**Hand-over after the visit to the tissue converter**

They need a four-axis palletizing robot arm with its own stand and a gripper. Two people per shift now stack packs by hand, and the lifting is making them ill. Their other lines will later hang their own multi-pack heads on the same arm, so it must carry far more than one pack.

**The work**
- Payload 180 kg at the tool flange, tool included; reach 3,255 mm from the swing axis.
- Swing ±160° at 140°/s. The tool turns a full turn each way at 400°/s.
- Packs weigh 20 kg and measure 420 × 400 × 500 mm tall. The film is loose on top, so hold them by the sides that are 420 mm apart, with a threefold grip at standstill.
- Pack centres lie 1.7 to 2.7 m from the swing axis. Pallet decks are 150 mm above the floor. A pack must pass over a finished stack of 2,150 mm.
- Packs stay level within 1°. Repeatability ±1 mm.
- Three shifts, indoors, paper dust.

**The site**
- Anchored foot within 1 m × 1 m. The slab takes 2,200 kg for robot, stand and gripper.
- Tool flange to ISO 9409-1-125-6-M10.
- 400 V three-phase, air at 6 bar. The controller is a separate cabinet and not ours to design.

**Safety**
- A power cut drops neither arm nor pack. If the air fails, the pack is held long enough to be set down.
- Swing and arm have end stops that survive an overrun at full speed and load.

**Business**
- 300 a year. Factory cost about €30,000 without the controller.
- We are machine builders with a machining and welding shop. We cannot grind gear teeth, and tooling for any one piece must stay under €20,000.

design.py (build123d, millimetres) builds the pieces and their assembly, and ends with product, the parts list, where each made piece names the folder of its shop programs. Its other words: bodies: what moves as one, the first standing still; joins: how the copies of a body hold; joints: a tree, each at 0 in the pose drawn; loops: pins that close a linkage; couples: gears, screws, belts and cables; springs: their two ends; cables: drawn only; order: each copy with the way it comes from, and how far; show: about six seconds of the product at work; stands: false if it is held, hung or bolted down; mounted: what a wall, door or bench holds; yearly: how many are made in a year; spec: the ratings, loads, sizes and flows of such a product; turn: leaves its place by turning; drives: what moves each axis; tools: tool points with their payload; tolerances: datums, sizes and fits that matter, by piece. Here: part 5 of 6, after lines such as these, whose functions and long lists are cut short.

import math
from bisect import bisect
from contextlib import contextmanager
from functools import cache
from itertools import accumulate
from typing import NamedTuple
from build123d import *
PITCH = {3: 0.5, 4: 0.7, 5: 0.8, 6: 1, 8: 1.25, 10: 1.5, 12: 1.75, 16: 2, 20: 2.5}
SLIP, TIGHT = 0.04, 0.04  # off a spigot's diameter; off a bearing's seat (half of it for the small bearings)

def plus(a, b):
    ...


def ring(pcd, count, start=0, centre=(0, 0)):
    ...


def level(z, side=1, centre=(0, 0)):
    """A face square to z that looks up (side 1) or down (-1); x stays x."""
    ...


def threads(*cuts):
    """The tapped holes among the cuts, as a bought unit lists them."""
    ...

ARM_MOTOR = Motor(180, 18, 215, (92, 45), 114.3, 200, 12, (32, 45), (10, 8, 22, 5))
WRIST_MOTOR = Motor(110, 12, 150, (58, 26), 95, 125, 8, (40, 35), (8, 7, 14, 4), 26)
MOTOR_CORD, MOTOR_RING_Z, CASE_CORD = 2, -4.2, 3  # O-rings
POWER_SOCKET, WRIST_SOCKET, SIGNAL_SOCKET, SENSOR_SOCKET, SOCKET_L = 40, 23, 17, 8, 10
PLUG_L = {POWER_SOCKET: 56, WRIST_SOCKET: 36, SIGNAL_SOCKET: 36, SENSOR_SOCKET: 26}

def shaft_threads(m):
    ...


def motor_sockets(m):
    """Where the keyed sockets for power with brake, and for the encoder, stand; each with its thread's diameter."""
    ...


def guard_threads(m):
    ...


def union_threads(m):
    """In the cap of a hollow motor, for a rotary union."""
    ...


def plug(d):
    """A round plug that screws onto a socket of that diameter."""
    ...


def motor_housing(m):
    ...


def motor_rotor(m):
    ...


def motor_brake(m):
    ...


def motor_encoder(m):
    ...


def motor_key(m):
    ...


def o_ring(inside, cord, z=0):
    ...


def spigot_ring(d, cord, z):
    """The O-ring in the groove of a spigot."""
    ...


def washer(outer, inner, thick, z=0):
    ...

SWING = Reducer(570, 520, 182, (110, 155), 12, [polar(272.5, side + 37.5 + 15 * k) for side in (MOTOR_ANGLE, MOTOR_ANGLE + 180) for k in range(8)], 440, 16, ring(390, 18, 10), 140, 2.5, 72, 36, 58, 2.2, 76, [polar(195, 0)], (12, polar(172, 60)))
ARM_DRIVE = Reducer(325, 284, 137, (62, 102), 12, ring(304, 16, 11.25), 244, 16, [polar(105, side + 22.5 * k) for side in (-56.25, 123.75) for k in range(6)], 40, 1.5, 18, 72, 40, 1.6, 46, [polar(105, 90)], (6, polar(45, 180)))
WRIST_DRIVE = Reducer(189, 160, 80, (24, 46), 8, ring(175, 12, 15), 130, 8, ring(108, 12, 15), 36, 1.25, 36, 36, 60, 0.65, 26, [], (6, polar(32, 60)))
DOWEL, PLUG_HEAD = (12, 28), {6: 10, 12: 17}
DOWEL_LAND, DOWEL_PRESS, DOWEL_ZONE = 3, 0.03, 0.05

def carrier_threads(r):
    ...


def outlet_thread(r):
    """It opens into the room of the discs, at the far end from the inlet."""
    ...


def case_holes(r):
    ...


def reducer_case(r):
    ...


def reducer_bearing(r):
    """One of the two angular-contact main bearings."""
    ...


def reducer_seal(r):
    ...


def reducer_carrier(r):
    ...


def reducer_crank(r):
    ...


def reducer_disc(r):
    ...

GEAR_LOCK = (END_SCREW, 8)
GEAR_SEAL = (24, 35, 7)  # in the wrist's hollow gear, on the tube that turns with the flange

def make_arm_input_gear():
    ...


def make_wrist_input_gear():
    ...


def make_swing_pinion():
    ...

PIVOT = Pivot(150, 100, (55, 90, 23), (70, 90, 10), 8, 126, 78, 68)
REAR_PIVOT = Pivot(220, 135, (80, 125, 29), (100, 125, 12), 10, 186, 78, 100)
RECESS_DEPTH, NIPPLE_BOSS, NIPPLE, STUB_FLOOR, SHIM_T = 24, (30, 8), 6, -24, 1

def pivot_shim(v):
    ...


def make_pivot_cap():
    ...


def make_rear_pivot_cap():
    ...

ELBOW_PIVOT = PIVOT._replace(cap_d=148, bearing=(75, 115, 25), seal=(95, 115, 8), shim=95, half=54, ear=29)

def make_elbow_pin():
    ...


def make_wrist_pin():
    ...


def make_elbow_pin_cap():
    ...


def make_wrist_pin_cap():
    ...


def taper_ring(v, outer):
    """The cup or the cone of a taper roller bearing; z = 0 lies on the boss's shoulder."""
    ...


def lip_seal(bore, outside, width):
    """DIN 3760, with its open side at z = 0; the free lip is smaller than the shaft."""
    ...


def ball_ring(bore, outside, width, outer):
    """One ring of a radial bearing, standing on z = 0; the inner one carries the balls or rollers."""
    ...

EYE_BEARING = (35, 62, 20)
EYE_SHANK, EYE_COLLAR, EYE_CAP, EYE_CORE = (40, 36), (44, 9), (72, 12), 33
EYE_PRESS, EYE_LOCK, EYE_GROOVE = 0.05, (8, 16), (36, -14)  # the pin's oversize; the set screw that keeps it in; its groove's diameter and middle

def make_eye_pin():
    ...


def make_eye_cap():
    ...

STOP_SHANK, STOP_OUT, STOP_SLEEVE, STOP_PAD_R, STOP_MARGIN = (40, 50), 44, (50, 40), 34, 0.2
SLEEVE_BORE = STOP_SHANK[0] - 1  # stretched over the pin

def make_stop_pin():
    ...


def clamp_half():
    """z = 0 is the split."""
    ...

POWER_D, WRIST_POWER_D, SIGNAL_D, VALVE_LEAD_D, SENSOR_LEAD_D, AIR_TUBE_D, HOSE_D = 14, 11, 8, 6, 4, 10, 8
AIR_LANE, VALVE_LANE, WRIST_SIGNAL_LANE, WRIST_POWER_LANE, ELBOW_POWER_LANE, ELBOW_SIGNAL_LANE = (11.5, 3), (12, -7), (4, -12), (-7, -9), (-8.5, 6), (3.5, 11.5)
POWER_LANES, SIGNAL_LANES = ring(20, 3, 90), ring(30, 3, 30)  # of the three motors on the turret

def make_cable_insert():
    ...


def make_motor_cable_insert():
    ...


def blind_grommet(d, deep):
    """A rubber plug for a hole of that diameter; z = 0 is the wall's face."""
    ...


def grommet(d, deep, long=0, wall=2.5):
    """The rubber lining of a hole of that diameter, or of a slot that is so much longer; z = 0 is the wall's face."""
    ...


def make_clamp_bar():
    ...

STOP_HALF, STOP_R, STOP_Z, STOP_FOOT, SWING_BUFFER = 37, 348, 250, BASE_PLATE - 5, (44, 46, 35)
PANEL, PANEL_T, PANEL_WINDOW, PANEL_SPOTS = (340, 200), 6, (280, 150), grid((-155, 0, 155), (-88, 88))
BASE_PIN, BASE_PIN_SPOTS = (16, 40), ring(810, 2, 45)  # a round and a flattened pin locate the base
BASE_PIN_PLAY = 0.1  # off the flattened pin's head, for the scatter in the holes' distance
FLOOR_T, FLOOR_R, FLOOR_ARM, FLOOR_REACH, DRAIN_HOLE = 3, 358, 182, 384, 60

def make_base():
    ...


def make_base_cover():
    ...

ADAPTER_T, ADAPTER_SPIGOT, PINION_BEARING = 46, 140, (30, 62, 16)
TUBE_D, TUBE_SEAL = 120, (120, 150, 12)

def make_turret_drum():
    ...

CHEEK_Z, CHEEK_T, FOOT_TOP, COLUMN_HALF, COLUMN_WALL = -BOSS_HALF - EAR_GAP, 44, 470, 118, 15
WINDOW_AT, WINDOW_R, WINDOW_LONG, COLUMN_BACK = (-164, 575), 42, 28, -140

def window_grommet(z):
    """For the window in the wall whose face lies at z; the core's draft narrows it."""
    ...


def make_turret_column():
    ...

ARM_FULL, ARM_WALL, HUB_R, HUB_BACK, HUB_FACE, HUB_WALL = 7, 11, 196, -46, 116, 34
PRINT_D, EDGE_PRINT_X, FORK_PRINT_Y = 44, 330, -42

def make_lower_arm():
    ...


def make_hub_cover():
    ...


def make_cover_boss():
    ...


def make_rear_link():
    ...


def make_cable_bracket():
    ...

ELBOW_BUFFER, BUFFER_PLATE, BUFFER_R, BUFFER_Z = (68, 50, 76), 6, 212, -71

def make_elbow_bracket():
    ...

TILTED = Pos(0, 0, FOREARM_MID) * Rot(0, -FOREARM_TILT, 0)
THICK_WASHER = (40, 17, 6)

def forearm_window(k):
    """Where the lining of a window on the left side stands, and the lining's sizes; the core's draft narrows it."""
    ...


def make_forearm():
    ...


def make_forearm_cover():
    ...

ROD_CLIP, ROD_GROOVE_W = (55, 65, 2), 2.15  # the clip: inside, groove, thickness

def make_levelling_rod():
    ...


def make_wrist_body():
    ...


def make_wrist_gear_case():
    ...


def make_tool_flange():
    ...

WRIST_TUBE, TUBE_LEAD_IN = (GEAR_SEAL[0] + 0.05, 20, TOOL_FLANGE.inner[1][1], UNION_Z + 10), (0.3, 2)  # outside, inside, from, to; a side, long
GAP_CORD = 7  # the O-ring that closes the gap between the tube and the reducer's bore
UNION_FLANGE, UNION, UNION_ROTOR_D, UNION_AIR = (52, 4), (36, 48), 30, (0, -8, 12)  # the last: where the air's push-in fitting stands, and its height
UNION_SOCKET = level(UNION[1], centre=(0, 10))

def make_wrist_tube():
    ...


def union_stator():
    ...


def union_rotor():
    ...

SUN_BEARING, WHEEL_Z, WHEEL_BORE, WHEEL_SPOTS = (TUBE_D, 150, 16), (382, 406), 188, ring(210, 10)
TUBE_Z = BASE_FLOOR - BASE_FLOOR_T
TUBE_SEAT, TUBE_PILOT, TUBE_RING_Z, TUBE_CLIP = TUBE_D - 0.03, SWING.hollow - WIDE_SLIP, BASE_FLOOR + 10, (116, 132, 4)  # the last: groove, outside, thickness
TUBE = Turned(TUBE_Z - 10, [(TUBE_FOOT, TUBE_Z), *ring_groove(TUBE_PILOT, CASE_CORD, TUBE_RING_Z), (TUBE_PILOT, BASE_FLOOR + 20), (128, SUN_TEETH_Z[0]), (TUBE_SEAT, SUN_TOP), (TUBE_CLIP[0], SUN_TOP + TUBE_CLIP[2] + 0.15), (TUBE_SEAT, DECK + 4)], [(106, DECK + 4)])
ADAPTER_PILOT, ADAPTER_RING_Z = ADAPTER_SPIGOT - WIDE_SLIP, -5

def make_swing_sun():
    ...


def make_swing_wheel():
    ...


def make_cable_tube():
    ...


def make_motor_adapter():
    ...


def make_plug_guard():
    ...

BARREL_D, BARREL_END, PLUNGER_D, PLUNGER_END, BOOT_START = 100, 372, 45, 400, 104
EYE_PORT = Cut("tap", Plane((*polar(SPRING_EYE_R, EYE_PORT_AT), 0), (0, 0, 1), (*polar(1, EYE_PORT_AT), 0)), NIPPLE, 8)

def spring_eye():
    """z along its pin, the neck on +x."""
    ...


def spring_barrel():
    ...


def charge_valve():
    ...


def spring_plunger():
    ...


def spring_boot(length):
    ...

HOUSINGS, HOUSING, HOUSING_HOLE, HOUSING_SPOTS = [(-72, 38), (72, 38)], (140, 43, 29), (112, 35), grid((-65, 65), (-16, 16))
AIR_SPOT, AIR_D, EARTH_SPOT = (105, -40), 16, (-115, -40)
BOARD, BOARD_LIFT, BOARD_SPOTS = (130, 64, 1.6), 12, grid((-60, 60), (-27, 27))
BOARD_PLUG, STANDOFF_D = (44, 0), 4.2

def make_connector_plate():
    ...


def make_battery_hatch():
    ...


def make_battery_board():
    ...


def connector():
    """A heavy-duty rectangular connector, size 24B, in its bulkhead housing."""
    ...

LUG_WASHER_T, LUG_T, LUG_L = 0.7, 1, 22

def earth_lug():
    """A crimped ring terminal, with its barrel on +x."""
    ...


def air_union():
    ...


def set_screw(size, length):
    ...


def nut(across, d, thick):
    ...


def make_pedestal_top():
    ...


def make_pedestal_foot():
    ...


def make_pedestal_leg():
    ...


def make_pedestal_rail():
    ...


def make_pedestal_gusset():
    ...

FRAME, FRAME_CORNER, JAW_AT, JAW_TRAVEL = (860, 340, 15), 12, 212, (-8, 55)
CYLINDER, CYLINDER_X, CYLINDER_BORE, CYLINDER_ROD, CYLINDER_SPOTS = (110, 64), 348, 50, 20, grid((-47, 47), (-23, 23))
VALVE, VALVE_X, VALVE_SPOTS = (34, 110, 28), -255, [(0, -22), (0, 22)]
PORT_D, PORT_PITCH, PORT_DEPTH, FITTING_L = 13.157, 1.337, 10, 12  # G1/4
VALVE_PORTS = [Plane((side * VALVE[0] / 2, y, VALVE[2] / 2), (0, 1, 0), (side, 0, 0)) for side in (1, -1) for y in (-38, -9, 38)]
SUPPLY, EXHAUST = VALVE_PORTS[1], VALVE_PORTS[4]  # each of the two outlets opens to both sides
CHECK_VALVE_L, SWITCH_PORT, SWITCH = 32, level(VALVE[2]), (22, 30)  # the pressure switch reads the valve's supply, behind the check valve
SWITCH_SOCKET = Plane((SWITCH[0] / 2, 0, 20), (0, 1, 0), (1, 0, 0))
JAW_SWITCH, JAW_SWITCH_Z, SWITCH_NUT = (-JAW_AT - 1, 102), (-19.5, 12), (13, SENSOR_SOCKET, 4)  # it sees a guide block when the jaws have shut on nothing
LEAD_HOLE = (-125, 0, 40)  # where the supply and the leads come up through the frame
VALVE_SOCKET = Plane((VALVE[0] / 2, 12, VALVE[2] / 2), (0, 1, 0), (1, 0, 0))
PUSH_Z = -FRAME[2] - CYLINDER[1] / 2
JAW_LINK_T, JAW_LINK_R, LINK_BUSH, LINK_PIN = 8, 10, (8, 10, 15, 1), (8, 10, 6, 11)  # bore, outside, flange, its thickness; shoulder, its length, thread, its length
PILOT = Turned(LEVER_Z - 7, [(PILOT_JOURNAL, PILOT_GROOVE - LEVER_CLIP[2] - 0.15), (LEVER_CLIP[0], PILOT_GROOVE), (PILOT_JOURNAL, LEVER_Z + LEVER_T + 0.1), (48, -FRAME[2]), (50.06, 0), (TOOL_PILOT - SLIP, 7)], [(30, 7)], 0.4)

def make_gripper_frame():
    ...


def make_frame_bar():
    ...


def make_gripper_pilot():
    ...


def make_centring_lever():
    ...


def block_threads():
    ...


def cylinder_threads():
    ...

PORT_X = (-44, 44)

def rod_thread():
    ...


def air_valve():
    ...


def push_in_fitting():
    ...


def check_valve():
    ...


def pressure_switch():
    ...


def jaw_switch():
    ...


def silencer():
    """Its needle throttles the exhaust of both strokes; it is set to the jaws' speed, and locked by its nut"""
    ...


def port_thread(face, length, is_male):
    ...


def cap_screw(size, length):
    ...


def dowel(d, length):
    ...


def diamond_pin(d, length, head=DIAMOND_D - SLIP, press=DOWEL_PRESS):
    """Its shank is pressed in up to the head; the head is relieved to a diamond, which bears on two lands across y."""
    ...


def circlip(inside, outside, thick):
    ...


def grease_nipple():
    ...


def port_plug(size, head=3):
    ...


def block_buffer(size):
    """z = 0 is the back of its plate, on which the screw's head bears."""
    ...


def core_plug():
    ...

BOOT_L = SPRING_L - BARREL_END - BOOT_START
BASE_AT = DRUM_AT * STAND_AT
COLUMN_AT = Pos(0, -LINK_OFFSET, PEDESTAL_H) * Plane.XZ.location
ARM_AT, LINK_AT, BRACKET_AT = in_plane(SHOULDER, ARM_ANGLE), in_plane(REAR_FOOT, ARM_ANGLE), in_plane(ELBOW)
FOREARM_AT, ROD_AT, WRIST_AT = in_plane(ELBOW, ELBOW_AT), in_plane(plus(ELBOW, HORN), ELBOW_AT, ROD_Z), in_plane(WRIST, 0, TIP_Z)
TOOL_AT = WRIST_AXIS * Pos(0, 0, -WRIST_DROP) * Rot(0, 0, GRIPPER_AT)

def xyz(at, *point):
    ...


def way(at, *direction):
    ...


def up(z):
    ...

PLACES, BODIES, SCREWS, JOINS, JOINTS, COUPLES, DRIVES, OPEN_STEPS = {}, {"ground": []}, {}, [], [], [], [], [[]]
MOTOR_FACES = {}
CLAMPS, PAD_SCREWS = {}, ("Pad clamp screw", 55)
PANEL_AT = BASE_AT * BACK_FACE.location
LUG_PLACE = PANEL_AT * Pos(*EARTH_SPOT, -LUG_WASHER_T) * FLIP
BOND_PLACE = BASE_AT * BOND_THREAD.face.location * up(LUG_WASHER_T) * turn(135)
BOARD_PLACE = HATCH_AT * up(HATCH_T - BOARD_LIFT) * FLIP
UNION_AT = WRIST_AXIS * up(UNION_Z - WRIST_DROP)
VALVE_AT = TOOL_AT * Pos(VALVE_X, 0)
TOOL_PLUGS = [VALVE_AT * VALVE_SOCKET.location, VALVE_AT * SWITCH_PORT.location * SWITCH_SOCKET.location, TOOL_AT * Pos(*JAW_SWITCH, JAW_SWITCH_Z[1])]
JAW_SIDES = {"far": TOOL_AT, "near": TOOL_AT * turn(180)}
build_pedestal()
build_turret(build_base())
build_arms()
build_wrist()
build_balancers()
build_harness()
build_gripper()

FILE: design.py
# ---------------------------------------------------------------- harness
# The controller stands in its own cabinet, behind a mains breaker; its cables end at the base's two connectors.
# The robot works in a fence whose gate is in the stop circuit; cabinet and fence are left out
# Rails:  400 V three-phase servo outputs, 24 A rated and 70 A peak for 2 s to each arm motor, 8 A and 23 A to the wrist motor. At 1.65 and 1.3 N m/A
#         they generate 349 V at 3,500 rpm and 320 V at 4,067 rpm, the axes' top speeds; the peak torque holds to about 2,500 rpm.
#         24 V 5 A for the five brakes (0.9 A each), the valve (0.13 A) and the gripper's two switches; 5 V 1 A for the encoders; 3.6 V from the battery board; air at 6 bar.
# Loads:  each motor has its own amplifier, and each brake its own relay output; both are reached by the motor's power cable
#         (4G4 + 2 x 1 for an arm motor, 4G1.5 + 2 x 0.75 for the wrist's), whose fourth core earths it. The two swing motors share one position loop.
#         The arm motors' twelve phases fill the first base connector, on 70 A contacts; the wrist motor's, the brakes and all signals take the second.
#         An amplifier trips on a short, on too long an overload, and on its motor's thermistor. Each battery cell has a fuse.
#         Each encoder and thermistor reaches its amplifier's serial input by a screened cable, which also brings the battery's 3.6 V.
#         The gripper's valve hangs on a 24 V output, its pressure switch and jaw switch on two inputs, all by one lead of six cores and the slip ring.
#         The stop buttons, on cabinet and pendant, drop the amplifiers' two contactors and all brakes.
# Every line is clamped on each side of each joint that it passes. The cables through the swing are PUR-sheathed robot cable, rated for a torsion of
# +-360 degrees a metre, and the air tube is polyurethane. They hang loose and greased from the column's roof to the tube's foot, and are laid without twist
# at the middle of the swing's range, with the arm to the base's front


def via(body, at, point, heading, across=None, lane=(0, 0)):
    """A point of a cable; in a bundle, lane is its place across the bundle and out from it."""
    ahead, spot = Vector(heading).normalized(), Vector(point)
    if across:
        out = Vector(across).cross(ahead).normalized()
        spot += ahead.cross(out) * lane[0] + out * lane[1]
    return [body, xyz(at, *spot), way(at, *ahead)]


def turret(*where):
    return via("turret", COLUMN_AT, *where)


def in_clamp(name, lane):
    body, split, ahead, across = CLAMPS[name]
    return via(body, split, (0, 0, 0), (0, ahead, 0), (across, 0, 0), lane)


def plug_end(body, rotor, m, k):
    face, d = motor_sockets(m)[k]
    return via(body, MOTOR_FACES[rotor] * face.location, (0, 0, PLUG_L[d]), (0, 0, -1))


RISE_TOPS = {"arm": (-25, 690, 4), "motors": (-25, 665, -44)}  # where each bundle leaves the swing axis for its clamp under the roof


def from_base(pin, bundle, lane, spot):
    """From the connector plate through a clamp, under the reducer's floor, and up the tube and the column to a clamp under its roof."""
    x, y = spot
    return [
        via("ground", PANEL_AT, (*pin, PANEL_T - 22), (0, 0, -1)),
        in_clamp("base " + bundle, lane),
        via("ground", BASE_AT, (x - 100, y, 60 - 0.7 * x), (1, 0, 0)),
        via("ground", BASE_AT, (x, y, TUBE_Z + 10), (0, 0, 1)),
        turret(RISE_TOPS[bundle], (-0.05, 1, 0.1), (0, 0, 1), lane),
        in_clamp("roof " + bundle, lane),
    ]


def to_motors(pin, lane, spot):
    """Down to the column's left window, and up through the clamp over it."""
    x, y = WINDOW_AT
    return from_base(pin, "motors", lane, spot) + [
        turret((-222, 730, -28), (0, -1, 0), (0.5, 0, 0.85), lane),
        turret((-196, 625, -30), (0.35, -1, -0.25), (0.85, 0, 0.5), lane),
        turret((x, y, COLUMN_BACK + 8), (-0.1, 0.35, -1), (1, 0, 0), lane),
        in_clamp("motors", lane),
    ]


def round_the_back(lane):
    """From that clamp down behind the column, to its right side."""
    back = lambda *where: turret(*where, lane)
    return [
        back((-224, 723, -190), (-0.8, 0.1, 0), (0, 1, 0)),
        back((-314, 645, -160), (-0.2, -1, 0.35), (-1, 0, 0)),
        back((-325, 500, -20), (0, -0.2, 1), (-1, 0, 0)),
        back((-275, 505, 185), (0.65, 0.15, 0.75), (-1, 0, 0)),
    ]


def to_elbow(pin, lane, spot):
    """Down to the column's right window, round the gas spring and along the rear link's back, side by side."""
    link = lambda *where: via("rear link", LINK_AT, *where, lane)
    return from_base(pin, "arm", lane, spot) + [
        turret((-198, 730, 18), (0, -1, -0.15), (0.5, 0, 0.85), lane),
        turret((-168, 630, 18), (0.5, -1, 0.45), (0.85, 0, 0.5), lane),
        turret((-165, 585, 112), (-0.45, -0.05, 0.9), (1, 0, 0.2), lane),
        turret((-262, 590, 182), (-0.7, 0.7, 0.1), (0.45, 0.45, 0.45), lane),
        in_clamp("column", lane),
        turret((-300, 870, 305), (0.1, 1, 0.35), (1, 0, 0), lane),
        in_clamp("shelf", lane),
        link((178, 226, 264), (0.55, 0.75, -0.3), (0.75, -0.35, 0.5)),
        link((300, 254, 170), (0.75, -0.05, -0.65), (0.65, 0, 0.75)),
        link((500, 250, 50), (1, 0, -0.25), (0.25, 0, 1)),
        link((860, 182, 45), (1, -0.4, 0.15), (-0.2, -0.4, 0.9)),
        in_clamp("link", lane),
        link((1235, 140, 135), (1, 0.3, 0), (0.2, -1, 0)),
        via("elbow bracket", BRACKET_AT, (-385, 112, 92), (1, 0, -0.15), (0, -1, 0), lane),
        in_clamp("bracket", lane),
    ]


def to_wrist(pin, lane, spot):
    """Over the bracket, through a loop on the elbow's axis, down the inside of the forearm, and in a bow over the wrist's pivot."""
    bracket = lambda *where: via("elbow bracket", BRACKET_AT, *where, (0, -1, 0), lane)
    forearm = lambda *where: via("forearm", FOREARM_AT * TILTED, *where, (0, -1, 0), lane)
    return to_elbow(pin, lane, spot) + [
        bracket((-176, 172, 72), (0.4, 0.8, -0.45)),
        bracket((-162, 245, -60), (0, 0.1, -1)),
        bracket((-150, 215, -255), (0.2, -0.5, -0.85)),
        via("forearm", FOREARM_AT, (-60, 80, -300), (1, -0.1, 0.2), (0, -1, 0), lane),
        in_clamp("forearm", lane),
        forearm((250, 86, -124), (1, 0, 0.05)),
        forearm((385, 86, -71), (0.75, 0, 0.65)),
        forearm((560, 70, -14), (1, -0.08, 0)),
        forearm((980, 38, -4), (1, -0.08, 0)),
        forearm((1120, 26, -45), (0.72, -0.06, -0.7)),
        in_clamp("tip", lane),
        via("forearm", FOREARM_AT, (1380, 5, -232), (1, 0.2, -0.25), (0, -1, 0), lane),
        in_clamp("pivot", lane),
    ]


def to_union(pin, lane, spot, end):
    """Round the wrist's drum, up through the clamp at its front, and in a loop down to the rotary union."""
    wrist = lambda *where: via("wrist", WRIST_AT, *where, lane)
    return to_wrist(pin, lane, spot) + [
        wrist((270, -45, -160), (0.85, -0.5, 0.1), (0, -1, 0)),
        wrist((375, -70, -75), (0.55, 0.3, 0.8), (1, 0, -0.6)),
        in_clamp("wrist", lane),
        wrist((505, 170, -10), (0.1, 1, 0), (1, 0, 0)),
        wrist((390, 250, -10), (-1, 0, 0), (0, 1, 0)),
        end,
    ]


def from_union(spot, *rest):
    """Down the tube, with which it turns, under the centring lever and up through the frame."""
    x, y = spot
    return [via("flange", TOOL_AT, *where) for where in (
        ((x, y, WRIST_TUBE[3]), (0, 0, -1)),
        ((x, y, PILOT.start), (0, 0, -1)),
        ((LEAD_HOLE[0] / 2, y, PILOT.start + LEAD_HOLE[0] / 2 - x), (-1, 0, 0)),
        ((LEAD_HOLE[0] - x, 1.5 * y, -FRAME[2]), (0, 0, 1)),
        *rest,
    )]


def tool_lead(k, spot, *rest):
    return cable(SENSOR_LEAD_D, from_union(spot, *rest), via("flange", TOOL_PLUGS[k], (0, 0, PLUG_L[SENSOR_SOCKET]), (0, 0, -1)))


def to_cylinder(side, port, y):
    """From the valve over the frame's end to one of a cylinder's ports."""
    at, x, far = JAW_SIDES[side], CYLINDER_X + port, side == "far"
    hose = lambda *where: via("flange", at, *where)
    first = [hose((VALVE_X + VALVE[0] / 2 + FITTING_L, y, VALVE[2] / 2), (1, 0, 0)), hose((0, 3.6 * y, 20), (1, 0, 0))] if far else [hose((VALVE[0] / 2 + FITTING_L - VALVE_X, y, VALVE[2] / 2), (1, 0, 0))]
    low = PUSH_Z - CYLINDER[1] / 2 - 16
    return first + [hose((400, y, 50), (1, 0, 0)), hose((520, y / 2, -85), (0, 0, -1)), hose(((x + 520) / 2, y / 4, low - 85 + port / 1.5), (-1, 0, 0)), hose((x, 0, low), (0, 0, 1))]


def cable(d, *parts, finish="black rubber"):
    return {"d": d, "finish": finish, "through": [point for part in parts for point in (part if isinstance(part[0], list) else [part])]}


POWER_PINS = [plus(HOUSINGS[0], (22 * k - 33, 0)) for k in range(4)]
SIGNAL_PINS = [plus(HOUSINGS[1], (13 * k - 45.5, 0)) for k in range(8)]
OUTER, INNER = ring(74, 8, 22.5), ring(28, 4, 45)  # places in the tube

CABLES = [
    # right swing motor
    cable(POWER_D, to_motors(POWER_PINS[2], POWER_LANES[1], OUTER[2]), round_the_back((-8, 6)), turret((-185, 585, 262), (0.1, 1, 0.1)), plug_end("turret", "right swing rotor", ARM_MOTOR, 0)),
    cable(SIGNAL_D, to_motors(SIGNAL_PINS[2], SIGNAL_LANES[1], OUTER[3]), round_the_back((2, -8)), turret((-160, 522, 185), (1, 0.2, -0.2)), turret((-50, 588, 150), (1, 0.1, 0)), turret((120, 590, 155), (0.9, 0, 0.45)), turret((180, 595, 300), (0, 0.25, 1)), turret((171, 655, 360), (0, 1, 0.15)), plug_end("turret", "right swing rotor", ARM_MOTOR, 1)),
    # left swing motor
    cable(POWER_D, to_motors(POWER_PINS[0], POWER_LANES[2], OUTER[0]), turret((-85, 732, -203), (1, 0, -0.1)), turret((20, 655, -195), (0.8, -0.6, 0)), turret((145, 540, -205), (0.4, -0.4, -0.7)), turret((184, 575, -328), (0, 0.8, -0.3)), plug_end("turret", "left swing rotor", ARM_MOTOR, 0)),
    cable(SIGNAL_D, to_motors(SIGNAL_PINS[0], SIGNAL_LANES[2], OUTER[1]), turret((-166, 755, -260), (-0.05, 0.05, -1)), turret((-178, 712, -385), (-0.1, -0.25, -1)), plug_end("turret", "left swing rotor", ARM_MOTOR, 1)),
    # shoulder motor
    cable(POWER_D, to_motors(POWER_PINS[1], POWER_LANES[0], INNER[1]), turret((-100, 735, -174), (1, 0.1, 0)), turret((10, 635, -168), (0.7, -0.7, 0)), turret((150, 505, -175), (0.9, -0.35, -0.2)), turret((240, 505, -235), (0.25, 0.2, -0.95)), plug_end("turret", "shoulder rotor", ARM_MOTOR, 0)),
    cable(SIGNAL_D, to_motors(SIGNAL_PINS[1], SIGNAL_LANES[0], INNER[0]), turret((-132, 718, -152), (0.65, 0.6, 0.1)), turret((60, 860, -225), (0.6, 0.5, -0.6)), turret((130, 892, -318), (0.7, -0.15, -0.7)), plug_end("turret", "shoulder rotor", ARM_MOTOR, 1)),
    # elbow motor
    cable(POWER_D, to_elbow(POWER_PINS[3], ELBOW_POWER_LANE, OUTER[4]), via("elbow bracket", BRACKET_AT, (-155, 162, 112), (0.7, 0.65, 0.15)), via("elbow bracket", BRACKET_AT, (-73, 216, 114), (1, 0, 0)), plug_end("elbow bracket", "elbow rotor", ARM_MOTOR, 0)),
    cable(SIGNAL_D, to_elbow(SIGNAL_PINS[5], ELBOW_SIGNAL_LANE, OUTER[5]), via("elbow bracket", BRACKET_AT, (-178, 60, 118), (0.35, -0.85, 0.4)), via("elbow bracket", BRACKET_AT, (-187, -70, 155), (0, -1, 0.05)), via("elbow bracket", BRACKET_AT, (-130, -122, 157), (1, 0.2, 0)), plug_end("elbow bracket", "elbow rotor", ARM_MOTOR, 1)),
    # wrist motor
    cable(WRIST_POWER_D, to_wrist(SIGNAL_PINS[3], WRIST_POWER_LANE, INNER[2]), via("wrist", WRIST_AT, (203, 115, -152), (0.2, 0.8, 0.1)), via("wrist", WRIST_AT, (228, 160, -95), (0.45, 0, 1)), plug_end("wrist", "turn rotor", WRIST_MOTOR, 1)),
    cable(SIGNAL_D, to_wrist(SIGNAL_PINS[6], WRIST_SIGNAL_LANE, INNER[3]), via("wrist", WRIST_AT, (226, 85, -170), (0, 1, 0)), via("wrist", WRIST_AT, (212, 205, -50), (0, 0, 1)), via("wrist", WRIST_AT, (232, 165, 25), (0.45, -0.75, 0.5)), plug_end("wrist", "turn rotor", WRIST_MOTOR, 0)),
    # gripper: its lead and its air to the rotary union, and on from there; the hoses to the cylinders
    cable(VALVE_LEAD_D, to_union(SIGNAL_PINS[4], VALVE_LANE, OUTER[7], via("wrist", UNION_AT * UNION_SOCKET.location, (0, 0, PLUG_L[SENSOR_SOCKET]), (0, 0, -1)))),
    cable(AIR_TUBE_D, to_union(AIR_SPOT, AIR_LANE, OUTER[6], via("wrist", UNION_AT * up(UNION[1]), UNION_AIR, (0, 0, -1))), finish="white plastic"),
    tool_lead(0, (4.6, 4.4), ((LEAD_HOLE[0] - 35, 10, 22), (-1, 0.1, -0.1))),
    tool_lead(1, (0, 6.5), ((LEAD_HOLE[0] - 15, 8, 32), (-0.6, -0.1, 0.8))),
    tool_lead(2, (-4.6, 4.4), ((LEAD_HOLE[0] - 40, 55, 85), (-0.65, 0.75, 0))),
    cable(AIR_TUBE_D, from_union((0, -3.5), ((LEAD_HOLE[0] - 38, -8, 21), (-1, 0, 0))), via("flange", VALVE_AT * SUPPLY.location, (0, 0, CHECK_VALVE_L), (0, 0, -1)), finish="white plastic"),
    *[cable(HOSE_D, to_cylinder(side, port, y), finish="#1f3fa8 plastic") for side, sign in zip(JAW_SIDES, (1, -1)) for port, y in zip(PORT_X, (-38 * sign, 38 * sign))],
    # the battery's lead, with a loop that lets the hatch come 200 out; the earths of connector plate and base
    cable(5, via("ground", BOARD_PLACE, (*BOARD_PLUG, BOARD[2] + 9), (0, 0, 1)), via("ground", BASE_AT, (-505, 90, 45), (0.3, -1, -0.2)), via("ground", BASE_AT, (-470, -10, 110), (0, -0.1, 1)), via("ground", BASE_AT, (-515, -70, 212), (-0.5, -0.85, 0)), via("ground", PANEL_AT, (*SIGNAL_PINS[7], PANEL_T - 22), (0, 0, 1))),
    cable(5, via("ground", LUG_PLACE, (LUG_L, 0, 3.5), (1, 0, 0)), via("ground", PANEL_AT, (-73, -38, -26), (0, 0.2, -1)), via("ground", PANEL_AT, (-90, -5, -64), (-0.45, 0.9, 0)), via("ground", PANEL_AT, (*plus(POWER_PINS[0], (-6, -11)), PANEL_T - 22), (0, 0, 1)), finish="#7fb13a plastic"),
    cable(5, via("ground", BOND_PLACE, (LUG_L, 0, 3.5), (1, 0, 0)), via("ground", BASE_AT, (-200, 62, 118), (-1, 0.4, 0)), via("ground", BASE_AT, (-400, 112, 145), (-1, 0.1, 0.1)), via("ground", PANEL_AT, (*plus(POWER_PINS[0], (-14, -4)), PANEL_T - 22), (0, 0, 1)), finish="#7fb13a plastic"),
]

# ---------------------------------------------------------------- what each piece is
PAINT, STAND_PAINT, BLACK = "#e1e9df paint", "#6f8499 paint", "#1b1c20 paint"
BRASS, EXTRUDED = "brass CW617N", "aluminium 6063-T6"
ARM_MOTOR_NAME = "AC servo motor, 180 frame, 400 V 6 kW, 40 N m and 24 A rated at 1500 rpm, 115 N m and 70 A peak, 3500 rpm at most, with shaft seal, 24 V brake, absolute encoder and thermistor"
WRIST_MOTOR_NAME = "hollow-shaft AC servo motor, 110 frame, 400 V 2 kW, 10 N m and 8 A rated at 2000 rpm, 30 N m and 23 A peak, 4500 rpm at most, with shaft seal, 24 V brake, absolute encoder and thermistor"
SWING_REDUCER_NAME = "hollow two-stage cycloidal reducer, size 500C, 30:1, 4900 N m"
ARM_REDUCER_NAME = "two-stage cycloidal reducer, size 500N, 161:1, 4900 N m"
WRIST_REDUCER_NAME = "hollow two-stage cycloidal reducer, flange 189, 61:1, 600 N m"
GAS_SPRING_NAME = "nitrogen gas spring 20 kN, stroke 160, force rise 35 % at most, with eyes, boot and charging valve"
UNION_NAME = "rotary union for 10 mm air tube, 10 bar, with slip ring 6 x 2 A and flying leads"
CYLINDER_NAME = "compact air cylinder, bore 50, stroke 63, 6 bar"
GUIDE_NAME = "profile rail guide, size 25, 220 long, with one long block"


def made(folder, material, finish):
    return {"folder": folder, "material": material, "finish": finish}


def bought(name, finish="steel", grams=None, tapped=None, material="steel"):
    return {"bought": name, "material": material, "finish": finish} | ({"grams": grams} if grams else {}) | ({"threads": tapped} if tapped else {})


def rubber(name):
    return {"bought": name, "material": "rubber NBR", "finish": "black rubber"}


def male(d, pitch, length, face=Plane.XY):
    return {"male": True, "d": d, "pitch": pitch, "from": xyz(face.location), "to": xyz(face.location, 0, 0, length)}


def socket_thread(d, face=Plane.XY, is_male=True):
    return male(d, 1.5 if d == POWER_SOCKET else 1, SOCKET_L, face) | {"male": is_male}


def screws():
    """Screws on painted covers are painted over."""
    painted = lambda name: {"finish": PAINT if any(word in name.lower() for word in ("cap", "eye", "cover", "clamp", "drum", "column", "bracket", "hatch")) or name == "Pin screw" else "blackened steel"}
    return {name: {"bought": f"ISO4762 M{size}x{length}"} | painted(name) for name, (size, length) in SCREWS.items()}


PIECES = {
    "Pedestal foot": made("pedestal_foot", "mild steel S235", STAND_PAINT),
    "Pedestal leg": made("pedestal_leg", "mild steel S235", STAND_PAINT),
    "Pedestal rail": made("pedestal_rail", "mild steel S235", STAND_PAINT),
    "Pedestal gusset": made("pedestal_gusset", "mild steel S235", STAND_PAINT),
    "Pedestal top": made("pedestal_top", "mild steel S235", STAND_PAINT),
    "Base pin": {"bought": "ISO2338 16x40"},
    "Flattened base pin": bought("diamond locating pin 16x40, hardened and ground"),
    "Base": made("base", "ductile iron", PAINT),
    "Output dowel": bought("diamond locating pin, head 16, shank 12, 28 long, hardened and ground"),
    "Swing reducer case": bought(SWING_REDUCER_NAME, "steel", 53000, threads(case_holes(SWING))),
    "Swing reducer carrier": bought(SWING_REDUCER_NAME, "steel", 65000, threads(carrier_threads(SWING), outlet_thread(SWING))),
    "Swing reducer bearing": bought(SWING_REDUCER_NAME, "steel", 4500),
    "Swing reducer seal": rubber(SWING_REDUCER_NAME),
    "Swing reducer crank": bought(SWING_REDUCER_NAME, "steel", 3000),
    "Swing reducer disc": bought(SWING_REDUCER_NAME, "steel", 9500),
    "Swing reducer O-ring": rubber("O-ring 510x3 NBR"),
    "Oil plug": bought("screw plug DIN 908 M12 with bonded seal", "zinc steel", 14, [male(12, PITCH[12], -13)]),
    "Cable tube": made("cable_tube", "ductile iron", "blackened steel"),
    "Cable tube O-ring": rubber("O-ring 134x3 NBR"),
    "Tube grommet": rubber("cable grommet for a 106 hole"),
    "Earth lock washer": bought("serrated lock washer DIN 6798 A 6.4", "zinc steel"),
    "Earth lug": bought("ring cable lug DIN 46234, 6-6", "copper", material="copper"),
    "Motor cable insert": made("motor_cable_insert", "rubber NBR", "black rubber"),
    "Base cover": made("base_cover", "mild steel S235", PAINT),
    "Drain grommet": rubber("blind grommet for a 60 hole"),
    "Base washer": {"bought": "ISO7089 M20"},
    "Stop buffer": bought("polyurethane block buffer 44x46x35, 95 Shore A, on a steel plate", "#c8c08a plastic", 150, material="TPU"),
    "Connector plate": made("connector_plate", "mild steel S235", PAINT),
    "Battery hatch": made("battery_hatch", "mild steel S235", PAINT),
    "Board standoff": {"bought": "STANDOFF M3x12"},
    "Battery board": made("battery_board", "FR4", "green plastic"),
    "Base connector": bought("heavy-duty connector 24B in bulkhead housing, keyed, modular inserts 690 V 70 A", "grey paint", 480, material="aluminium A380"),
    "Air union": bought("bulkhead push-in union M16 for 10 mm tube", "brass", 45, [male(AIR_D, 1, -22)], BRASS),
    "Air union nut": bought("bulkhead nut M16x1", "brass", 8, [male(AIR_D, 1, 5) | {"male": False}], BRASS),
    "Swing sun": made("swing_sun", "case-hardening steel 16MnCr5", "steel"),
    "Sun bearing outer ring": bought("ball bearing 61824 (120x150x16)"),
    "Sun bearing inner ring": bought("ball bearing 61824 (120x150x16)"),
    "Sun circlip": bought("retaining clip DIN 471 120x4", "blackened steel", material="spring steel") | {"flexible": True},
    "Swing wheel": made("swing_wheel", "alloy steel 42CrMo4", "steel"),
    "Turret drum": made("turret_drum", "ductile iron", PAINT),
    "Tube seal": rubber("shaft seal DIN 3760 120x150x12 NBR"),
    "Breather": bought("breather plug M12 with pressure valve", "brass", 20, [male(12, PITCH[12], -13)], BRASS),
    "Grease nipple": bought("grease nipple DIN 71412 M6", "zinc steel", 4, [male(NIPPLE, 1, -6)]),
    "Grease plug": bought("screw plug M6 with bonded seal", "zinc steel", 3, [male(NIPPLE, 1, -7)]),
    "Column dowel": {"bought": "ISO2338 12x28"},
    "Column diamond pin": bought("diamond locating pin, head 16, shank 12, 28 long, hardened and ground"),
    "Turret column": made("turret_column", "ductile iron", PAINT),
    "Right window grommet": rubber("edge grommet strip, 285 long"),
    "Left window grommet": rubber("edge grommet strip, 300 long"),
    "Arm reducer case": bought(ARM_REDUCER_NAME, "steel", 12800),
    "Arm reducer carrier": bought(ARM_REDUCER_NAME, "steel", 26000, threads(carrier_threads(ARM_DRIVE), outlet_thread(ARM_DRIVE))),
    "Arm reducer bearing": bought(ARM_REDUCER_NAME, "steel", 1600),
    "Arm reducer seal": rubber(ARM_REDUCER_NAME),
    "Arm reducer crank": bought(ARM_REDUCER_NAME, "steel", 2000),
    "Arm reducer disc": bought(ARM_REDUCER_NAME, "steel", 4600),
    "Arm reducer O-ring": rubber("O-ring 275x3 NBR"),
    "Lower arm": made("lower_arm", "ductile iron", PAINT),
    "Core plug": bought("core plug DIN 443, 60", PAINT),
    "Print grommet": rubber("blind grommet for a 44 hole") | {"finish": PAINT},
    "Stop pin": made("stop_pin", "alloy steel 42CrMo4", "blackened steel"),
    "Stop sleeve": bought("polyurethane sleeve 39x50x40, 95 Shore A", "#c8c08a plastic", material="TPU"),
    "Hub cover": made("hub_cover", "mild steel S235", PAINT),
    "Cover boss": made("cover_boss", "aluminium 6061-T6", PAINT),
    "Motor adapter": made("motor_adapter", "aluminium 6061-T6", BLACK),
    "Adapter O-ring": rubber("O-ring 134x3 NBR"),
    "Arm motor": bought(ARM_MOTOR_NAME, BLACK, 19000, threads(*guard_threads(ARM_MOTOR)) + [socket_thread(d, face) for face, d in motor_sockets(ARM_MOTOR)]),
    "Arm motor rotor": bought(ARM_MOTOR_NAME, "steel", 7000, threads(*shaft_threads(ARM_MOTOR))),
    "Arm motor brake": bought(ARM_MOTOR_NAME, "steel", 2200),
    "Arm motor encoder": bought(ARM_MOTOR_NAME, "green plastic", 300, material="PBT-GF30"),
    "Arm motor O-ring": rubber("O-ring 110x2 NBR"),
    "Arm motor key": bought("parallel key DIN 6885 10x8x22"),
    "Swing pinion": made("swing_pinion", "case-hardening steel 16MnCr5", "steel"),
    "Pinion bearing outer ring": bought("ball bearing 6206 (30x62x16)"),
    "Pinion bearing inner ring": bought("ball bearing 6206 (30x62x16)"),
    "Plug guard": made("plug_guard", "mild steel S235", BLACK),
    "Power plug": bought("keyed plug M40, 8 poles, 630 V 75 A", BLACK, 300, [socket_thread(POWER_SOCKET, is_male=False)], "zinc"),
    "Wrist power plug": bought("keyed plug M23, 8 poles, 630 V 30 A", BLACK, 90, [socket_thread(WRIST_SOCKET, is_male=False)], "zinc"),
    "Signal plug": bought("keyed plug M17, 12 poles, 60 V 3 A", BLACK, 40, [socket_thread(SIGNAL_SOCKET, is_male=False)], "zinc"),
    "Sensor plug": bought("keyed plug M8, 6 poles, 30 V 1.5 A", BLACK, 6, [socket_thread(SENSOR_SOCKET, is_male=False)], "zinc"),
    "Arm input gear": made("arm_input_gear", "case-hardening steel 16MnCr5", "steel"),
    "Rear link": made("rear_link", "ductile iron", PAINT),
    "Rear pivot bearing outer ring": bought("taper roller bearing 32016 (80x125x29)"),
    "Rear pivot bearing inner ring": bought("taper roller bearing 32016 (80x125x29)"),
    "Rear pivot seal": rubber("shaft seal DIN 3760 100x125x12 NBR"),
    "Rear pivot cap": made("rear_pivot_cap", "ductile iron", PAINT),
    "Rear pivot shim": bought("shim ring DIN 988 80x100x1"),
    "Elbow bracket": made("elbow_bracket", "ductile iron", PAINT),
    "Pivot bearing outer ring": bought("taper roller bearing 32011 (55x90x23)"),
    "Pivot bearing inner ring": bought("taper roller bearing 32011 (55x90x23)"),
    "Pivot seal": rubber("shaft seal DIN 3760 70x90x10 NBR"),
    "Pivot cap": made("pivot_cap", "ductile iron", PAINT),
    "Pivot shim": bought("shim ring DIN 988 55x68x1"),
    "Elbow pin": made("elbow_pin", "alloy steel 42CrMo4", "steel"),
    "Elbow pin seal": rubber("shaft seal DIN 3760 95x115x8 NBR"),
    "Elbow pin bearing outer ring": bought("taper roller bearing 32015 (75x115x25)"),
    "Elbow pin bearing inner ring": bought("taper roller bearing 32015 (75x115x25)"),
    "Elbow pin shim": bought("shim ring DIN 988 75x95x1"),
    "Elbow pin cap": made("elbow_pin_cap", "steel C45", PAINT),
    "Wrist pin": made("wrist_pin", "alloy steel 42CrMo4", "steel"),
    "Wrist pin cap": made("wrist_pin_cap", "steel C45", PAINT),
    "Relief valve": bought("grease relief valve M6, opens at 0.3 bar", "zinc steel", 4, [male(NIPPLE, 1, -7)]),
    "Elbow buffer": bought("polyurethane block buffer 68x50x76, 95 Shore A, on a steel plate", "#3a3c34 plastic", 420, material="TPU"),
    "Forearm": made("forearm", "aluminium A356", PAINT),
    "Root window grommet": rubber("edge grommet strip, 425 long"),
    "Tip window grommet": rubber("edge grommet strip, 280 long"),
    "Forearm washer": bought("hardened thick washer DIN 7349 17x40x6", "blackened steel"),
    "Forearm cover": made("forearm_cover", "mild steel S235", PAINT),
    "Wrist body": made("wrist_body", "aluminium A356", PAINT),
    "Wrist gear case": made("wrist_gear_case", "aluminium 6061-T6", PAINT),

    "Wrist reducer case": bought(WRIST_REDUCER_NAME, PAINT, 2800),
    "Wrist reducer carrier": bought(WRIST_REDUCER_NAME, "steel", 4000, threads(carrier_threads(WRIST_DRIVE), outlet_thread(WRIST_DRIVE))),
    "Wrist reducer bearing": bought(WRIST_REDUCER_NAME, "steel", 380),
    "Wrist reducer seal": rubber(WRIST_REDUCER_NAME),
    "Wrist reducer crank": bought(WRIST_REDUCER_NAME, "steel", 260),
    "Wrist reducer disc": bought(WRIST_REDUCER_NAME, "steel", 700),
    "Wrist reducer O-ring": rubber("O-ring 154x3 NBR"),
    "Wrist motor": bought(WRIST_MOTOR_NAME, BLACK, 5000, threads(*union_threads(WRIST_MOTOR)) + [socket_thread(d, face) for face, d in motor_sockets(WRIST_MOTOR)]),
    "Wrist motor rotor": bought(WRIST_MOTOR_NAME, "steel", 1900),
    "Wrist motor brake": bought(WRIST_MOTOR_NAME, "steel", 550),
    "Wrist motor encoder": bought(WRIST_MOTOR_NAME, "green plastic", 30, material="PBT-GF30"),
    "Wrist motor O-ring": rubber("O-ring 91x2 NBR"),
    "Wrist motor key": bought("parallel key DIN 6885 8x7x14"),
    "Wrist input gear": made("wrist_input_gear", "case-hardening steel 16MnCr5", "steel"),
    "Wrist input gear screw": {"bought": "ISO4026 M6x8"},
    "Gear seal": rubber("shaft seal DIN 3760 24x35x7 NBR"),
    "Tool flange": made("tool_flange", "steel C45", PAINT),
    "Wrist tube": made("wrist_tube", "case-hardening steel 16MnCr5", "blackened steel"),
    "Wrist tube O-ring": rubber("O-ring 23x7 NBR"),
    "Wrist tube grommet": rubber("thin-wall cable grommet for a 20 hole"),
    "Rotary union": bought(UNION_NAME, "aluminium", 110, [socket_thread(SENSOR_SOCKET, UNION_SOCKET)], EXTRUDED),
    "Rotary union rotor": bought(UNION_NAME, "stainless steel", 120, material="stainless steel 304"),
    "Eye pin": made("eye_pin", "alloy steel 42CrMo4", "blackened steel"),
    "Eye pin screw": {"bought": "ISO4026 M8x16"},
    "Levelling rod": made("levelling_rod", "aluminium A356", PAINT),
    "Rod bearing outer ring": bought("double-row ball bearing 3007-2RS (35x62x20)"),
    "Rod bearing inner ring": bought("double-row ball bearing 3007-2RS (35x62x20)"),
    "Rod circlip": bought("retaining clip DIN 472 62x2", "blackened steel", material="spring steel") | {"flexible": True},
    "Eye cap": made("eye_cap", "steel C45", PAINT),
    "Gas spring eye": bought(GAS_SPRING_NAME, PAINT, 2200, threads(EYE_PORT)),
    "Gas spring plunger": bought(GAS_SPRING_NAME, "chrome", 5000),
    "Gas spring barrel": bought(GAS_SPRING_NAME, BLACK, 9500),
    "Gas spring clamp ring": bought(GAS_SPRING_NAME, "stainless steel", 300, material="stainless steel 304"),
    "Gas spring boot": rubber(GAS_SPRING_NAME),
    "Gas spring valve": bought(GAS_SPRING_NAME, "zinc steel", 15),
    "Spring bearing outer ring": bought("full-complement roller bearing SL183007 (35x62x20)"),
    "Spring bearing inner ring": bought("full-complement roller bearing SL183007 (35x62x20)"),
    "Eye seal": rubber("dust seal 44x84x4 NBR"),
    "Cable bracket": made("cable_bracket", "mild steel S235", PAINT),
    "Clamp bar": made("clamp_bar", "mild steel S235", PAINT),
    "Clamp half": bought("clamp body DIN 3015-1, group 5, bore 40", "#e1e9df plastic", material="PP"),
    "Cable insert": made("cable_insert", "rubber NBR", "black rubber"),
    "Gripper frame": made("gripper_frame", "aluminium 6061-T6", "aluminium"),
    "Frame bar": made("frame_bar", "aluminium 6061-T6", "aluminium"),
    "Gripper pilot": made("gripper_pilot", "steel C45", "zinc steel"),
    "Gripper dowel": {"bought": "ISO2338 10x22"},
    "Frame grommet": rubber("cable grommet for a 40 hole"),
    "Air valve": bought("5/2 solenoid valve G1/4 with doubled outlets, spring return, 24 V 3 W", "aluminium", 220, [port_thread(port, PORT_DEPTH, False) for port in (*VALVE_PORTS, SWITCH_PORT)] + [socket_thread(SENSOR_SOCKET, VALVE_SOCKET)], EXTRUDED),
    "Pressure switch": bought("pressure switch G1/4, 1 to 10 bar, 24 V", "stainless steel", 60, [port_thread(Plane.XY, PORT_DEPTH - 3, True), socket_thread(SENSOR_SOCKET, SWITCH_SOCKET)], "stainless steel 304"),
    "Push-in fitting": bought("push-in fitting G1/4 for 8 mm tube", "brass", 12, [port_thread(Plane.XY, PORT_DEPTH - 3, True)], BRASS),
    "Check valve": bought("push-in check valve G1/4 for 10 mm tube", "brass", 35, [port_thread(Plane.XY, PORT_DEPTH - 3, True)], BRASS),
    "Jaw switch": bought("inductive proximity switch M8, 2 mm, 24 V", "stainless steel", 10, [male(SENSOR_SOCKET, 1, JAW_SWITCH_Z[1] + SOCKET_L - JAW_SWITCH_Z[0], level(JAW_SWITCH_Z[0]))], "stainless steel 304"),
    "Jaw switch nut": {"bought": "ISO4035 M8x1"},
    "Centring lever": made("centring_lever", "mild steel S235", "zinc steel"),
    "Lever bush": bought("dry plain bush 40x44x10", "bronze", material="phosphor bronze"),
    "Lever circlip": bought("retaining clip DIN 471 40x2.5, heavy", "blackened steel", material="spring steel") | {"flexible": True},
    "Jaw link": made("jaw_link", "aluminium 6061-T6", "aluminium"),
    "Link bush": bought("flanged dry plain bush 8x10x9", "bronze", material="phosphor bronze"),
    "Link pin": bought("shoulder screw ISO 7379 8x10, M6", "blackened steel", 12, [male(LINK_PIN[2], 1, -LINK_PIN[3])]),
    "Silencer": bought("exhaust throttle G1/4 with sintered silencer, adjustable and lockable", "brass", 25, [port_thread(Plane.XY, PORT_DEPTH - 3, True)], BRASS),
    "Guide rail": bought(GUIDE_NAME, "steel", 710),
    "Guide block": bought(GUIDE_NAME, "steel", 690, threads(block_threads())),
    "Air cylinder": bought(CYLINDER_NAME, "aluminium", 750, threads(cylinder_threads()), EXTRUDED),
    "Air piston": bought(CYLINDER_NAME, "chrome", 330, threads(rod_thread())),
    "Jaw blade": made("jaw_blade", "aluminium 5052-H32", "aluminium"),
    "Jaw pad": made("jaw_pad", "aluminium 5052-H32", "aluminium"),
    "Jaw rib": made("jaw_rib", "aluminium 5052-H32", "aluminium"),
}


def doweling(*holes):
    """The tolerances of the diamond pin's hole, from the joint's face and the round dowel's hole."""
    face, (x, y), spot, r = holes[0].face.location, holes[0].spots[0], holes[-1].spots[-1], holes[0].d / 2
    datums = [xyz(face, x + 2 * r, y, 0), xyz(face, x + r, y, -r)]
    return {"datums": datums, "features": [{"at": xyz(face, *spot, -r), "size": "H7", "position": DOWEL_ZONE}]}


def clocking(pilot, hole):
    """The tolerances of a link's dowel hole, from the face and the pilot that take the reducer's output."""
    face, (spot,) = hole.face.location, hole.spots
    datums = [xyz(face, pilot.d / 2 - 4, 0, 0), xyz(face, pilot.d / 2, 0, pilot.depth / 2)]
    return {"datums": datums, "features": [{"at": xyz(face, *spot, -hole.depth / 2), "size": "H7", "position": DOWEL_ZONE}]}


def copies(name, shape=None):
    shape = shape or cap_screw(*SCREWS[name])
    return [at * shape for at in PLACES[name]]


if __name__ == "__main__":
    assembly = Compound(children=[
        *copies("Pedestal foot", make_pedestal_foot()),  # Pedestal foot
        *copies("Pedestal leg", make_pedestal_leg()),  # Pedestal leg
        *copies("Pedestal rail", make_pedestal_rail()),  # Pedestal rail
        *copies("Pedestal gusset", make_pedestal_gusset()),  # Pedestal gusset
        *copies("Pedestal top", make_pedestal_top()),  # Pedestal top
        *copies("Base pin", dowel(*BASE_PIN)),  # Base pin
        *copies("Flattened base pin", diamond_pin(*BASE_PIN, BASE_PIN[0] - BASE_PIN_PLAY, TIGHT)),  # Flattened base pin
        *copies("Base", make_base()),  # Base
        *copies("Output dowel", diamond_pin(*DOWEL)),  # Output dowel
        *copies("Swing reducer case", reducer_case(SWING)),  # Swing reducer case
        *copies("Swing reducer carrier", reducer_carrier(SWING)),  # Swing reducer carrier
        *copies("Swing reducer bearing", reducer_bearing(SWING)),  # Swing reducer bearing
        *copies("Swing reducer seal", reducer_seal(SWING)),  # Swing reducer seal
        *copies("Swing reducer crank", reducer_crank(SWING)),  # Swing reducer crank
        *copies("Swing reducer disc", reducer_disc(SWING)),  # Swing reducer disc
        *copies("Swing reducer O-ring", spigot_ring(SWING.body_d, CASE_CORD, SWING.ring_z())),  # Swing reducer O-ring
        *copies("Oil plug", port_plug(SWING.outlet[0])),  # Oil plug
        *copies("Swing output screw"),  # Swing output screw
        *copies("Cable tube", make_cable_tube()),  # Cable tube
        *copies("Cable tube screw"),  # Cable tube screw
        *copies("Cable tube O-ring", spigot_ring(TUBE_PILOT, CASE_CORD, TUBE_RING_Z)),  # Cable tube O-ring
        *copies("Tube grommet", grommet(TUBE.inner[0][0], 20)),  # Tube grommet
        *copies("Earth lock washer", washer(11, 6.4, LUG_WASHER_T)),  # Earth lock washer
        *copies("Earth lug", earth_lug()),  # Earth lug
        *copies("Earth screw"),  # Earth screw
        *copies("Motor cable insert", make_motor_cable_insert()),  # Motor cable insert
        *copies("Pad clamp screw"),  # Pad clamp screw
        *copies("Base cover", make_base_cover()),  # Base cover
        *copies("Base cover screw"),  # Base cover screw
        *copies("Drain grommet", blind_grommet(DRAIN_HOLE, FLOOR_T + 3)),  # Drain grommet
        *copies("Base washer", washer(37, 21, 3)),  # Base washer
        *copies("Base bolt"),  # Base bolt
        *copies("Stop buffer", block_buffer(SWING_BUFFER)),  # Stop buffer
        *copies("Stop buffer screw"),  # Stop buffer screw
        *copies("Connector plate", make_connector_plate()),  # Connector plate
        *copies("Battery hatch", make_battery_hatch()),  # Battery hatch
        *copies("Hatch screw"),  # Hatch screw
        *copies("Board standoff", washer(STANDOFF_D, 3, BOARD_LIFT)),  # Board standoff
        *copies("Battery board", make_battery_board()),  # Battery board
        *copies("Board screw"),  # Board screw
        *copies("Base connector", connector()),  # Base connector
        *copies("Connector screw"),  # Connector screw
        *copies("Air union", air_union()),  # Air union
        *copies("Air union nut", nut(22, AIR_D, 5)),  # Air union nut
        *copies("Connector plate screw"),  # Connector plate screw
        *copies("Swing sun", make_swing_sun()),  # Swing sun
        *copies("Sun bearing outer ring", ball_ring(*SUN_BEARING, True)),  # Sun bearing outer ring
        *copies("Sun bearing inner ring", ball_ring(*SUN_BEARING, False)),  # Sun bearing inner ring
        *copies("Sun circlip", circlip(*TUBE_CLIP)),  # Sun circlip
        *copies("Swing wheel", make_swing_wheel()),  # Swing wheel
        *copies("Swing wheel screw"),  # Swing wheel screw
        *copies("Turret drum", make_turret_drum()),  # Turret drum
        *copies("Drum screw"),  # Drum screw
        *copies("Tube seal", lip_seal(*TUBE_SEAL)),  # Tube seal
        *copies("Breather", port_plug(SWING.outlet[0], 14)),  # Breather
        *copies("Grease nipple", grease_nipple()),  # Grease nipple
        *copies("Grease plug", port_plug(NIPPLE)),  # Grease plug
        *copies("Column dowel", dowel(*DOWEL)),  # Column dowel
        *copies("Column diamond pin", diamond_pin(*DOWEL)),  # Column diamond pin
        *copies("Turret column", make_turret_column()),  # Turret column
        *copies("Column screw"),  # Column screw
        *copies("Right window grommet", window_grommet(COLUMN_HALF)),  # Right window grommet
        *copies("Left window grommet", window_grommet(COLUMN_BACK)),  # Left window grommet
        *copies("Arm reducer case", reducer_case(ARM_DRIVE)),  # Arm reducer case
        *copies("Arm reducer carrier", reducer_carrier(ARM_DRIVE)),  # Arm reducer carrier
        *copies("Arm reducer bearing", reducer_bearing(ARM_DRIVE)),  # Arm reducer bearing
        *copies("Arm reducer seal", reducer_seal(ARM_DRIVE)),  # Arm reducer seal
        *copies("Arm reducer crank", reducer_crank(ARM_DRIVE)),  # Arm reducer crank
        *copies("Arm reducer disc", reducer_disc(ARM_DRIVE)),  # Arm reducer disc
        *copies("Arm reducer O-ring", spigot_ring(ARM_DRIVE.body_d, CASE_CORD, ARM_DRIVE.ring_z())),  # Arm reducer O-ring
        *copies("Reducer case screw"),  # Reducer case screw
        *copies("Lower arm", make_lower_arm()),  # Lower arm
        *copies("Core plug", core_plug()),  # Core plug
        *copies("Print grommet", blind_grommet(PRINT_D, ARM_WALL - 4)),  # Print grommet
        *copies("Stop pin", make_stop_pin()),  # Stop pin
        *copies("Stop sleeve", washer(STOP_SLEEVE[0], SLEEVE_BORE, STOP_SLEEVE[1])),  # Stop sleeve
        *copies("Reducer output screw"),  # Reducer output screw
        *copies("Hub cover", make_hub_cover()),  # Hub cover
        *copies("Cover boss", make_cover_boss()),  # Cover boss
        *copies("Hub cover screw"),  # Hub cover screw
        *copies("Motor adapter", make_motor_adapter()),  # Motor adapter
        *copies("Adapter O-ring", spigot_ring(ADAPTER_PILOT, CASE_CORD, ADAPTER_RING_Z)),  # Adapter O-ring
        *copies("Arm motor", motor_housing(ARM_MOTOR)),  # Arm motor
        *copies("Arm motor rotor", motor_rotor(ARM_MOTOR)),  # Arm motor rotor
        *copies("Arm motor brake", motor_brake(ARM_MOTOR)),  # Arm motor brake
        *copies("Arm motor encoder", motor_encoder(ARM_MOTOR)),  # Arm motor encoder
        *copies("Arm motor O-ring", spigot_ring(ARM_MOTOR.spigot, MOTOR_CORD, MOTOR_RING_Z)),  # Arm motor O-ring
        *copies("Arm motor key", motor_key(ARM_MOTOR)),  # Arm motor key
        *copies("Swing pinion", make_swing_pinion()),  # Swing pinion
        *copies("Swing pinion screw"),  # Swing pinion screw
        *copies("Pinion bearing outer ring", ball_ring(*PINION_BEARING, True)),  # Pinion bearing outer ring
        *copies("Pinion bearing inner ring", ball_ring(*PINION_BEARING, False)),  # Pinion bearing inner ring
        *copies("Swing motor screw"),  # Swing motor screw
        *copies("Plug guard", make_plug_guard()),  # Plug guard
        *copies("Plug guard screw"),  # Plug guard screw
        *copies("Power plug", plug(POWER_SOCKET)),  # Power plug
        *copies("Signal plug", plug(SIGNAL_SOCKET)),  # Signal plug
        *copies("Wrist power plug", plug(WRIST_SOCKET)),  # Wrist power plug
        *copies("Sensor plug", plug(SENSOR_SOCKET)),  # Sensor plug
        *copies("Arm input gear", make_arm_input_gear()),  # Arm input gear
        *copies("Arm input gear screw"),  # Arm input gear screw
        *copies("Arm motor screw"),  # Arm motor screw
        *copies("Rear link", make_rear_link()),  # Rear link
        *copies("Rear pivot bearing outer ring", taper_ring(REAR_PIVOT, True)),  # Rear pivot bearing outer ring
        *copies("Rear pivot bearing inner ring", taper_ring(REAR_PIVOT, False)),  # Rear pivot bearing inner ring
        *copies("Rear pivot seal", lip_seal(*REAR_PIVOT.seal)),  # Rear pivot seal
        *copies("Rear pivot cap", make_rear_pivot_cap()),  # Rear pivot cap
        *copies("Rear pivot shim", pivot_shim(REAR_PIVOT)),  # Rear pivot shim
        *copies("Rear pivot cap screw"),  # Rear pivot cap screw
        *copies("Elbow bracket", make_elbow_bracket()),  # Elbow bracket
        *copies("Pivot bearing outer ring", taper_ring(PIVOT, True)),  # Pivot bearing outer ring
        *copies("Pivot bearing inner ring", taper_ring(PIVOT, False)),  # Pivot bearing inner ring
        *copies("Pivot seal", lip_seal(*PIVOT.seal)),  # Pivot seal
        *copies("Pivot cap", make_pivot_cap()),  # Pivot cap
        *copies("Pivot shim", pivot_shim(PIVOT)),  # Pivot shim
        *copies("Pivot cap screw"),  # Pivot cap screw
        *copies("Elbow pin", make_elbow_pin()),  # Elbow pin
        *copies("Elbow pin seal", lip_seal(*ELBOW_PIVOT.seal)),  # Elbow pin seal
        *copies("Elbow pin bearing outer ring", taper_ring(ELBOW_PIVOT, True)),  # Elbow pin bearing outer ring
        *copies("Elbow pin bearing inner ring", taper_ring(ELBOW_PIVOT, False)),  # Elbow pin bearing inner ring
        *copies("Elbow pin shim", pivot_shim(ELBOW_PIVOT)),  # Elbow pin shim
        *copies("Elbow pin cap", make_elbow_pin_cap()),  # Elbow pin cap
        *copies("Wrist pin", make_wrist_pin()),  # Wrist pin
        *copies("Wrist pin cap", make_wrist_pin_cap()),  # Wrist pin cap
        *copies("Pin screw"),  # Pin screw
        *copies("Relief valve", port_plug(NIPPLE, 6)),  # Relief valve
        *copies("Elbow buffer", block_buffer(ELBOW_BUFFER)),  # Elbow buffer
        *copies("Elbow buffer screw"),  # Elbow buffer screw
        *copies("Forearm", make_forearm()),  # Forearm
        *copies("Root window grommet", grommet(*forearm_window(0)[1])),  # Root window grommet
        *copies("Tip window grommet", grommet(*forearm_window(2)[1])),  # Tip window grommet
        *copies("Forearm washer", washer(*THICK_WASHER)),  # Forearm washer
        *copies("Forearm screw"),  # Forearm screw
        *copies("Forearm cover", make_forearm_cover()),  # Forearm cover
        *copies("Forearm cover screw"),  # Forearm cover screw
        *copies("Wrist body", make_wrist_body()),  # Wrist body
        *copies("Wrist gear case", make_wrist_gear_case()),  # Wrist gear case
        *copies("Wrist reducer case", reducer_case(WRIST_DRIVE)),  # Wrist reducer case
        *copies("Wrist reducer carrier", reducer_carrier(WRIST_DRIVE)),  # Wrist reducer carrier
        *copies("Wrist reducer bearing", reducer_bearing(WRIST_DRIVE)),  # Wrist reducer bearing
        *copies("Wrist reducer seal", reducer_seal(WRIST_DRIVE)),  # Wrist reducer seal
        *copies("Wrist reducer crank", reducer_crank(WRIST_DRIVE)),  # Wrist reducer crank
        *copies("Wrist reducer disc", reducer_disc(WRIST_DRIVE)),  # Wrist reducer disc
        *copies("Wrist reducer O-ring", spigot_ring(WRIST_DRIVE.body_d, CASE_CORD, WRIST_DRIVE.ring_z())),  # Wrist reducer O-ring
        *copies("Wrist case screw"),  # Wrist case screw
        *copies("Wrist motor", motor_housing(WRIST_MOTOR)),  # Wrist motor
        *copies("Wrist motor rotor", motor_rotor(WRIST_MOTOR)),  # Wrist motor rotor
        *copies("Wrist motor brake", motor_brake(WRIST_MOTOR)),  # Wrist motor brake
        *copies("Wrist motor encoder", motor_encoder(WRIST_MOTOR)),  # Wrist motor encoder
        *copies("Wrist motor O-ring", spigot_ring(WRIST_MOTOR.spigot, MOTOR_CORD, MOTOR_RING_Z)),  # Wrist motor O-ring
        *copies("Wrist motor key", motor_key(WRIST_MOTOR)),  # Wrist motor key
        *copies("Wrist input gear", make_wrist_input_gear()),  # Wrist input gear
        *copies("Wrist input gear screw", set_screw(*GEAR_LOCK)),  # Wrist input gear screw
        *copies("Gear seal", lip_seal(*GEAR_SEAL)),  # Gear seal
        *copies("Wrist motor screw"),  # Wrist motor screw
        *copies("Gear case screw"),  # Gear case screw
        *copies("Tool flange", make_tool_flange()),  # Tool flange
        *copies("Wrist tube", make_wrist_tube()),  # Wrist tube
        *copies("Wrist tube O-ring", o_ring(23, GAP_CORD)),  # Wrist tube O-ring
        *copies("Tool flange screw"),  # Tool flange screw
        *copies("Wrist tube grommet", grommet(WRIST_TUBE[1], 10, wall=1)),  # Wrist tube grommet
        *copies("Rotary union", union_stator()),  # Rotary union
        *copies("Rotary union rotor", union_rotor()),  # Rotary union rotor
        *copies("Rotary union screw"),  # Rotary union screw
        *copies("Eye pin", make_eye_pin()),  # Eye pin
        *copies("Eye pin screw", set_screw(*EYE_LOCK)),  # Eye pin screw
        *copies("Levelling rod", make_levelling_rod()),  # Levelling rod
        *copies("Rod bearing outer ring", ball_ring(*EYE_BEARING, True)),  # Rod bearing outer ring
        *copies("Rod bearing inner ring", ball_ring(*EYE_BEARING, False)),  # Rod bearing inner ring
        *copies("Rod circlip", circlip(*ROD_CLIP)),  # Rod circlip
        *copies("Eye cap", make_eye_cap()),  # Eye cap
        *copies("Eye screw"),  # Eye screw
        *copies("Gas spring eye", spring_eye()),  # Gas spring eye
        *copies("Gas spring plunger", spring_plunger()),  # Gas spring plunger
        *copies("Gas spring barrel", spring_barrel()),  # Gas spring barrel
        *copies("Gas spring clamp ring", washer(118, BARREL_D, 20)),  # Gas spring clamp ring
        *copies("Gas spring boot", spring_boot(BOOT_L)),  # Gas spring boot
        *copies("Gas spring valve", charge_valve()),  # Gas spring valve
        *copies("Spring bearing outer ring", ball_ring(*EYE_BEARING, True)),  # Spring bearing outer ring
        *copies("Spring bearing inner ring", ball_ring(*EYE_BEARING, False)),  # Spring bearing inner ring
        *copies("Eye seal", lip_seal(EYE_COLLAR[0], 84, 4)),  # Eye seal
        *copies("Cable bracket", make_cable_bracket()),  # Cable bracket
        *copies("Cable bracket screw"),  # Cable bracket screw
        *copies("Clamp bar", make_clamp_bar()),  # Clamp bar
        *copies("Clamp bar screw"),  # Clamp bar screw
        *copies("Clamp half", clamp_half()),  # Clamp half
        *copies("Cable insert", make_cable_insert()),  # Cable insert
        *copies("Clamp screw"),  # Clamp screw
        *copies("Wrist clamp screw"),  # Wrist clamp screw
        *copies("Gripper frame", make_gripper_frame()),  # Gripper frame
        *copies("Frame bar", make_frame_bar()),  # Frame bar
        *copies("Frame bar screw"),  # Frame bar screw
        *copies("Gripper pilot", make_gripper_pilot()),  # Gripper pilot
        *copies("Gripper dowel", dowel(10, 22)),  # Gripper dowel
        *copies("Frame grommet", grommet(LEAD_HOLE[2], FRAME[2])),  # Frame grommet
        *copies("Air valve", air_valve()),  # Air valve
        *copies("Valve screw"),  # Valve screw
        *copies("Pressure switch", pressure_switch()),  # Pressure switch
        *copies("Check valve", check_valve()),  # Check valve
        *copies("Push-in fitting", push_in_fitting()),  # Push-in fitting
        *copies("Silencer", silencer()),  # Silencer
        *copies("Jaw switch", jaw_switch()),  # Jaw switch
        *copies("Jaw switch nut", nut(*SWITCH_NUT)),  # Jaw switch nut
        *copies("Centring lever", make_centring_lever()),  # Centring lever
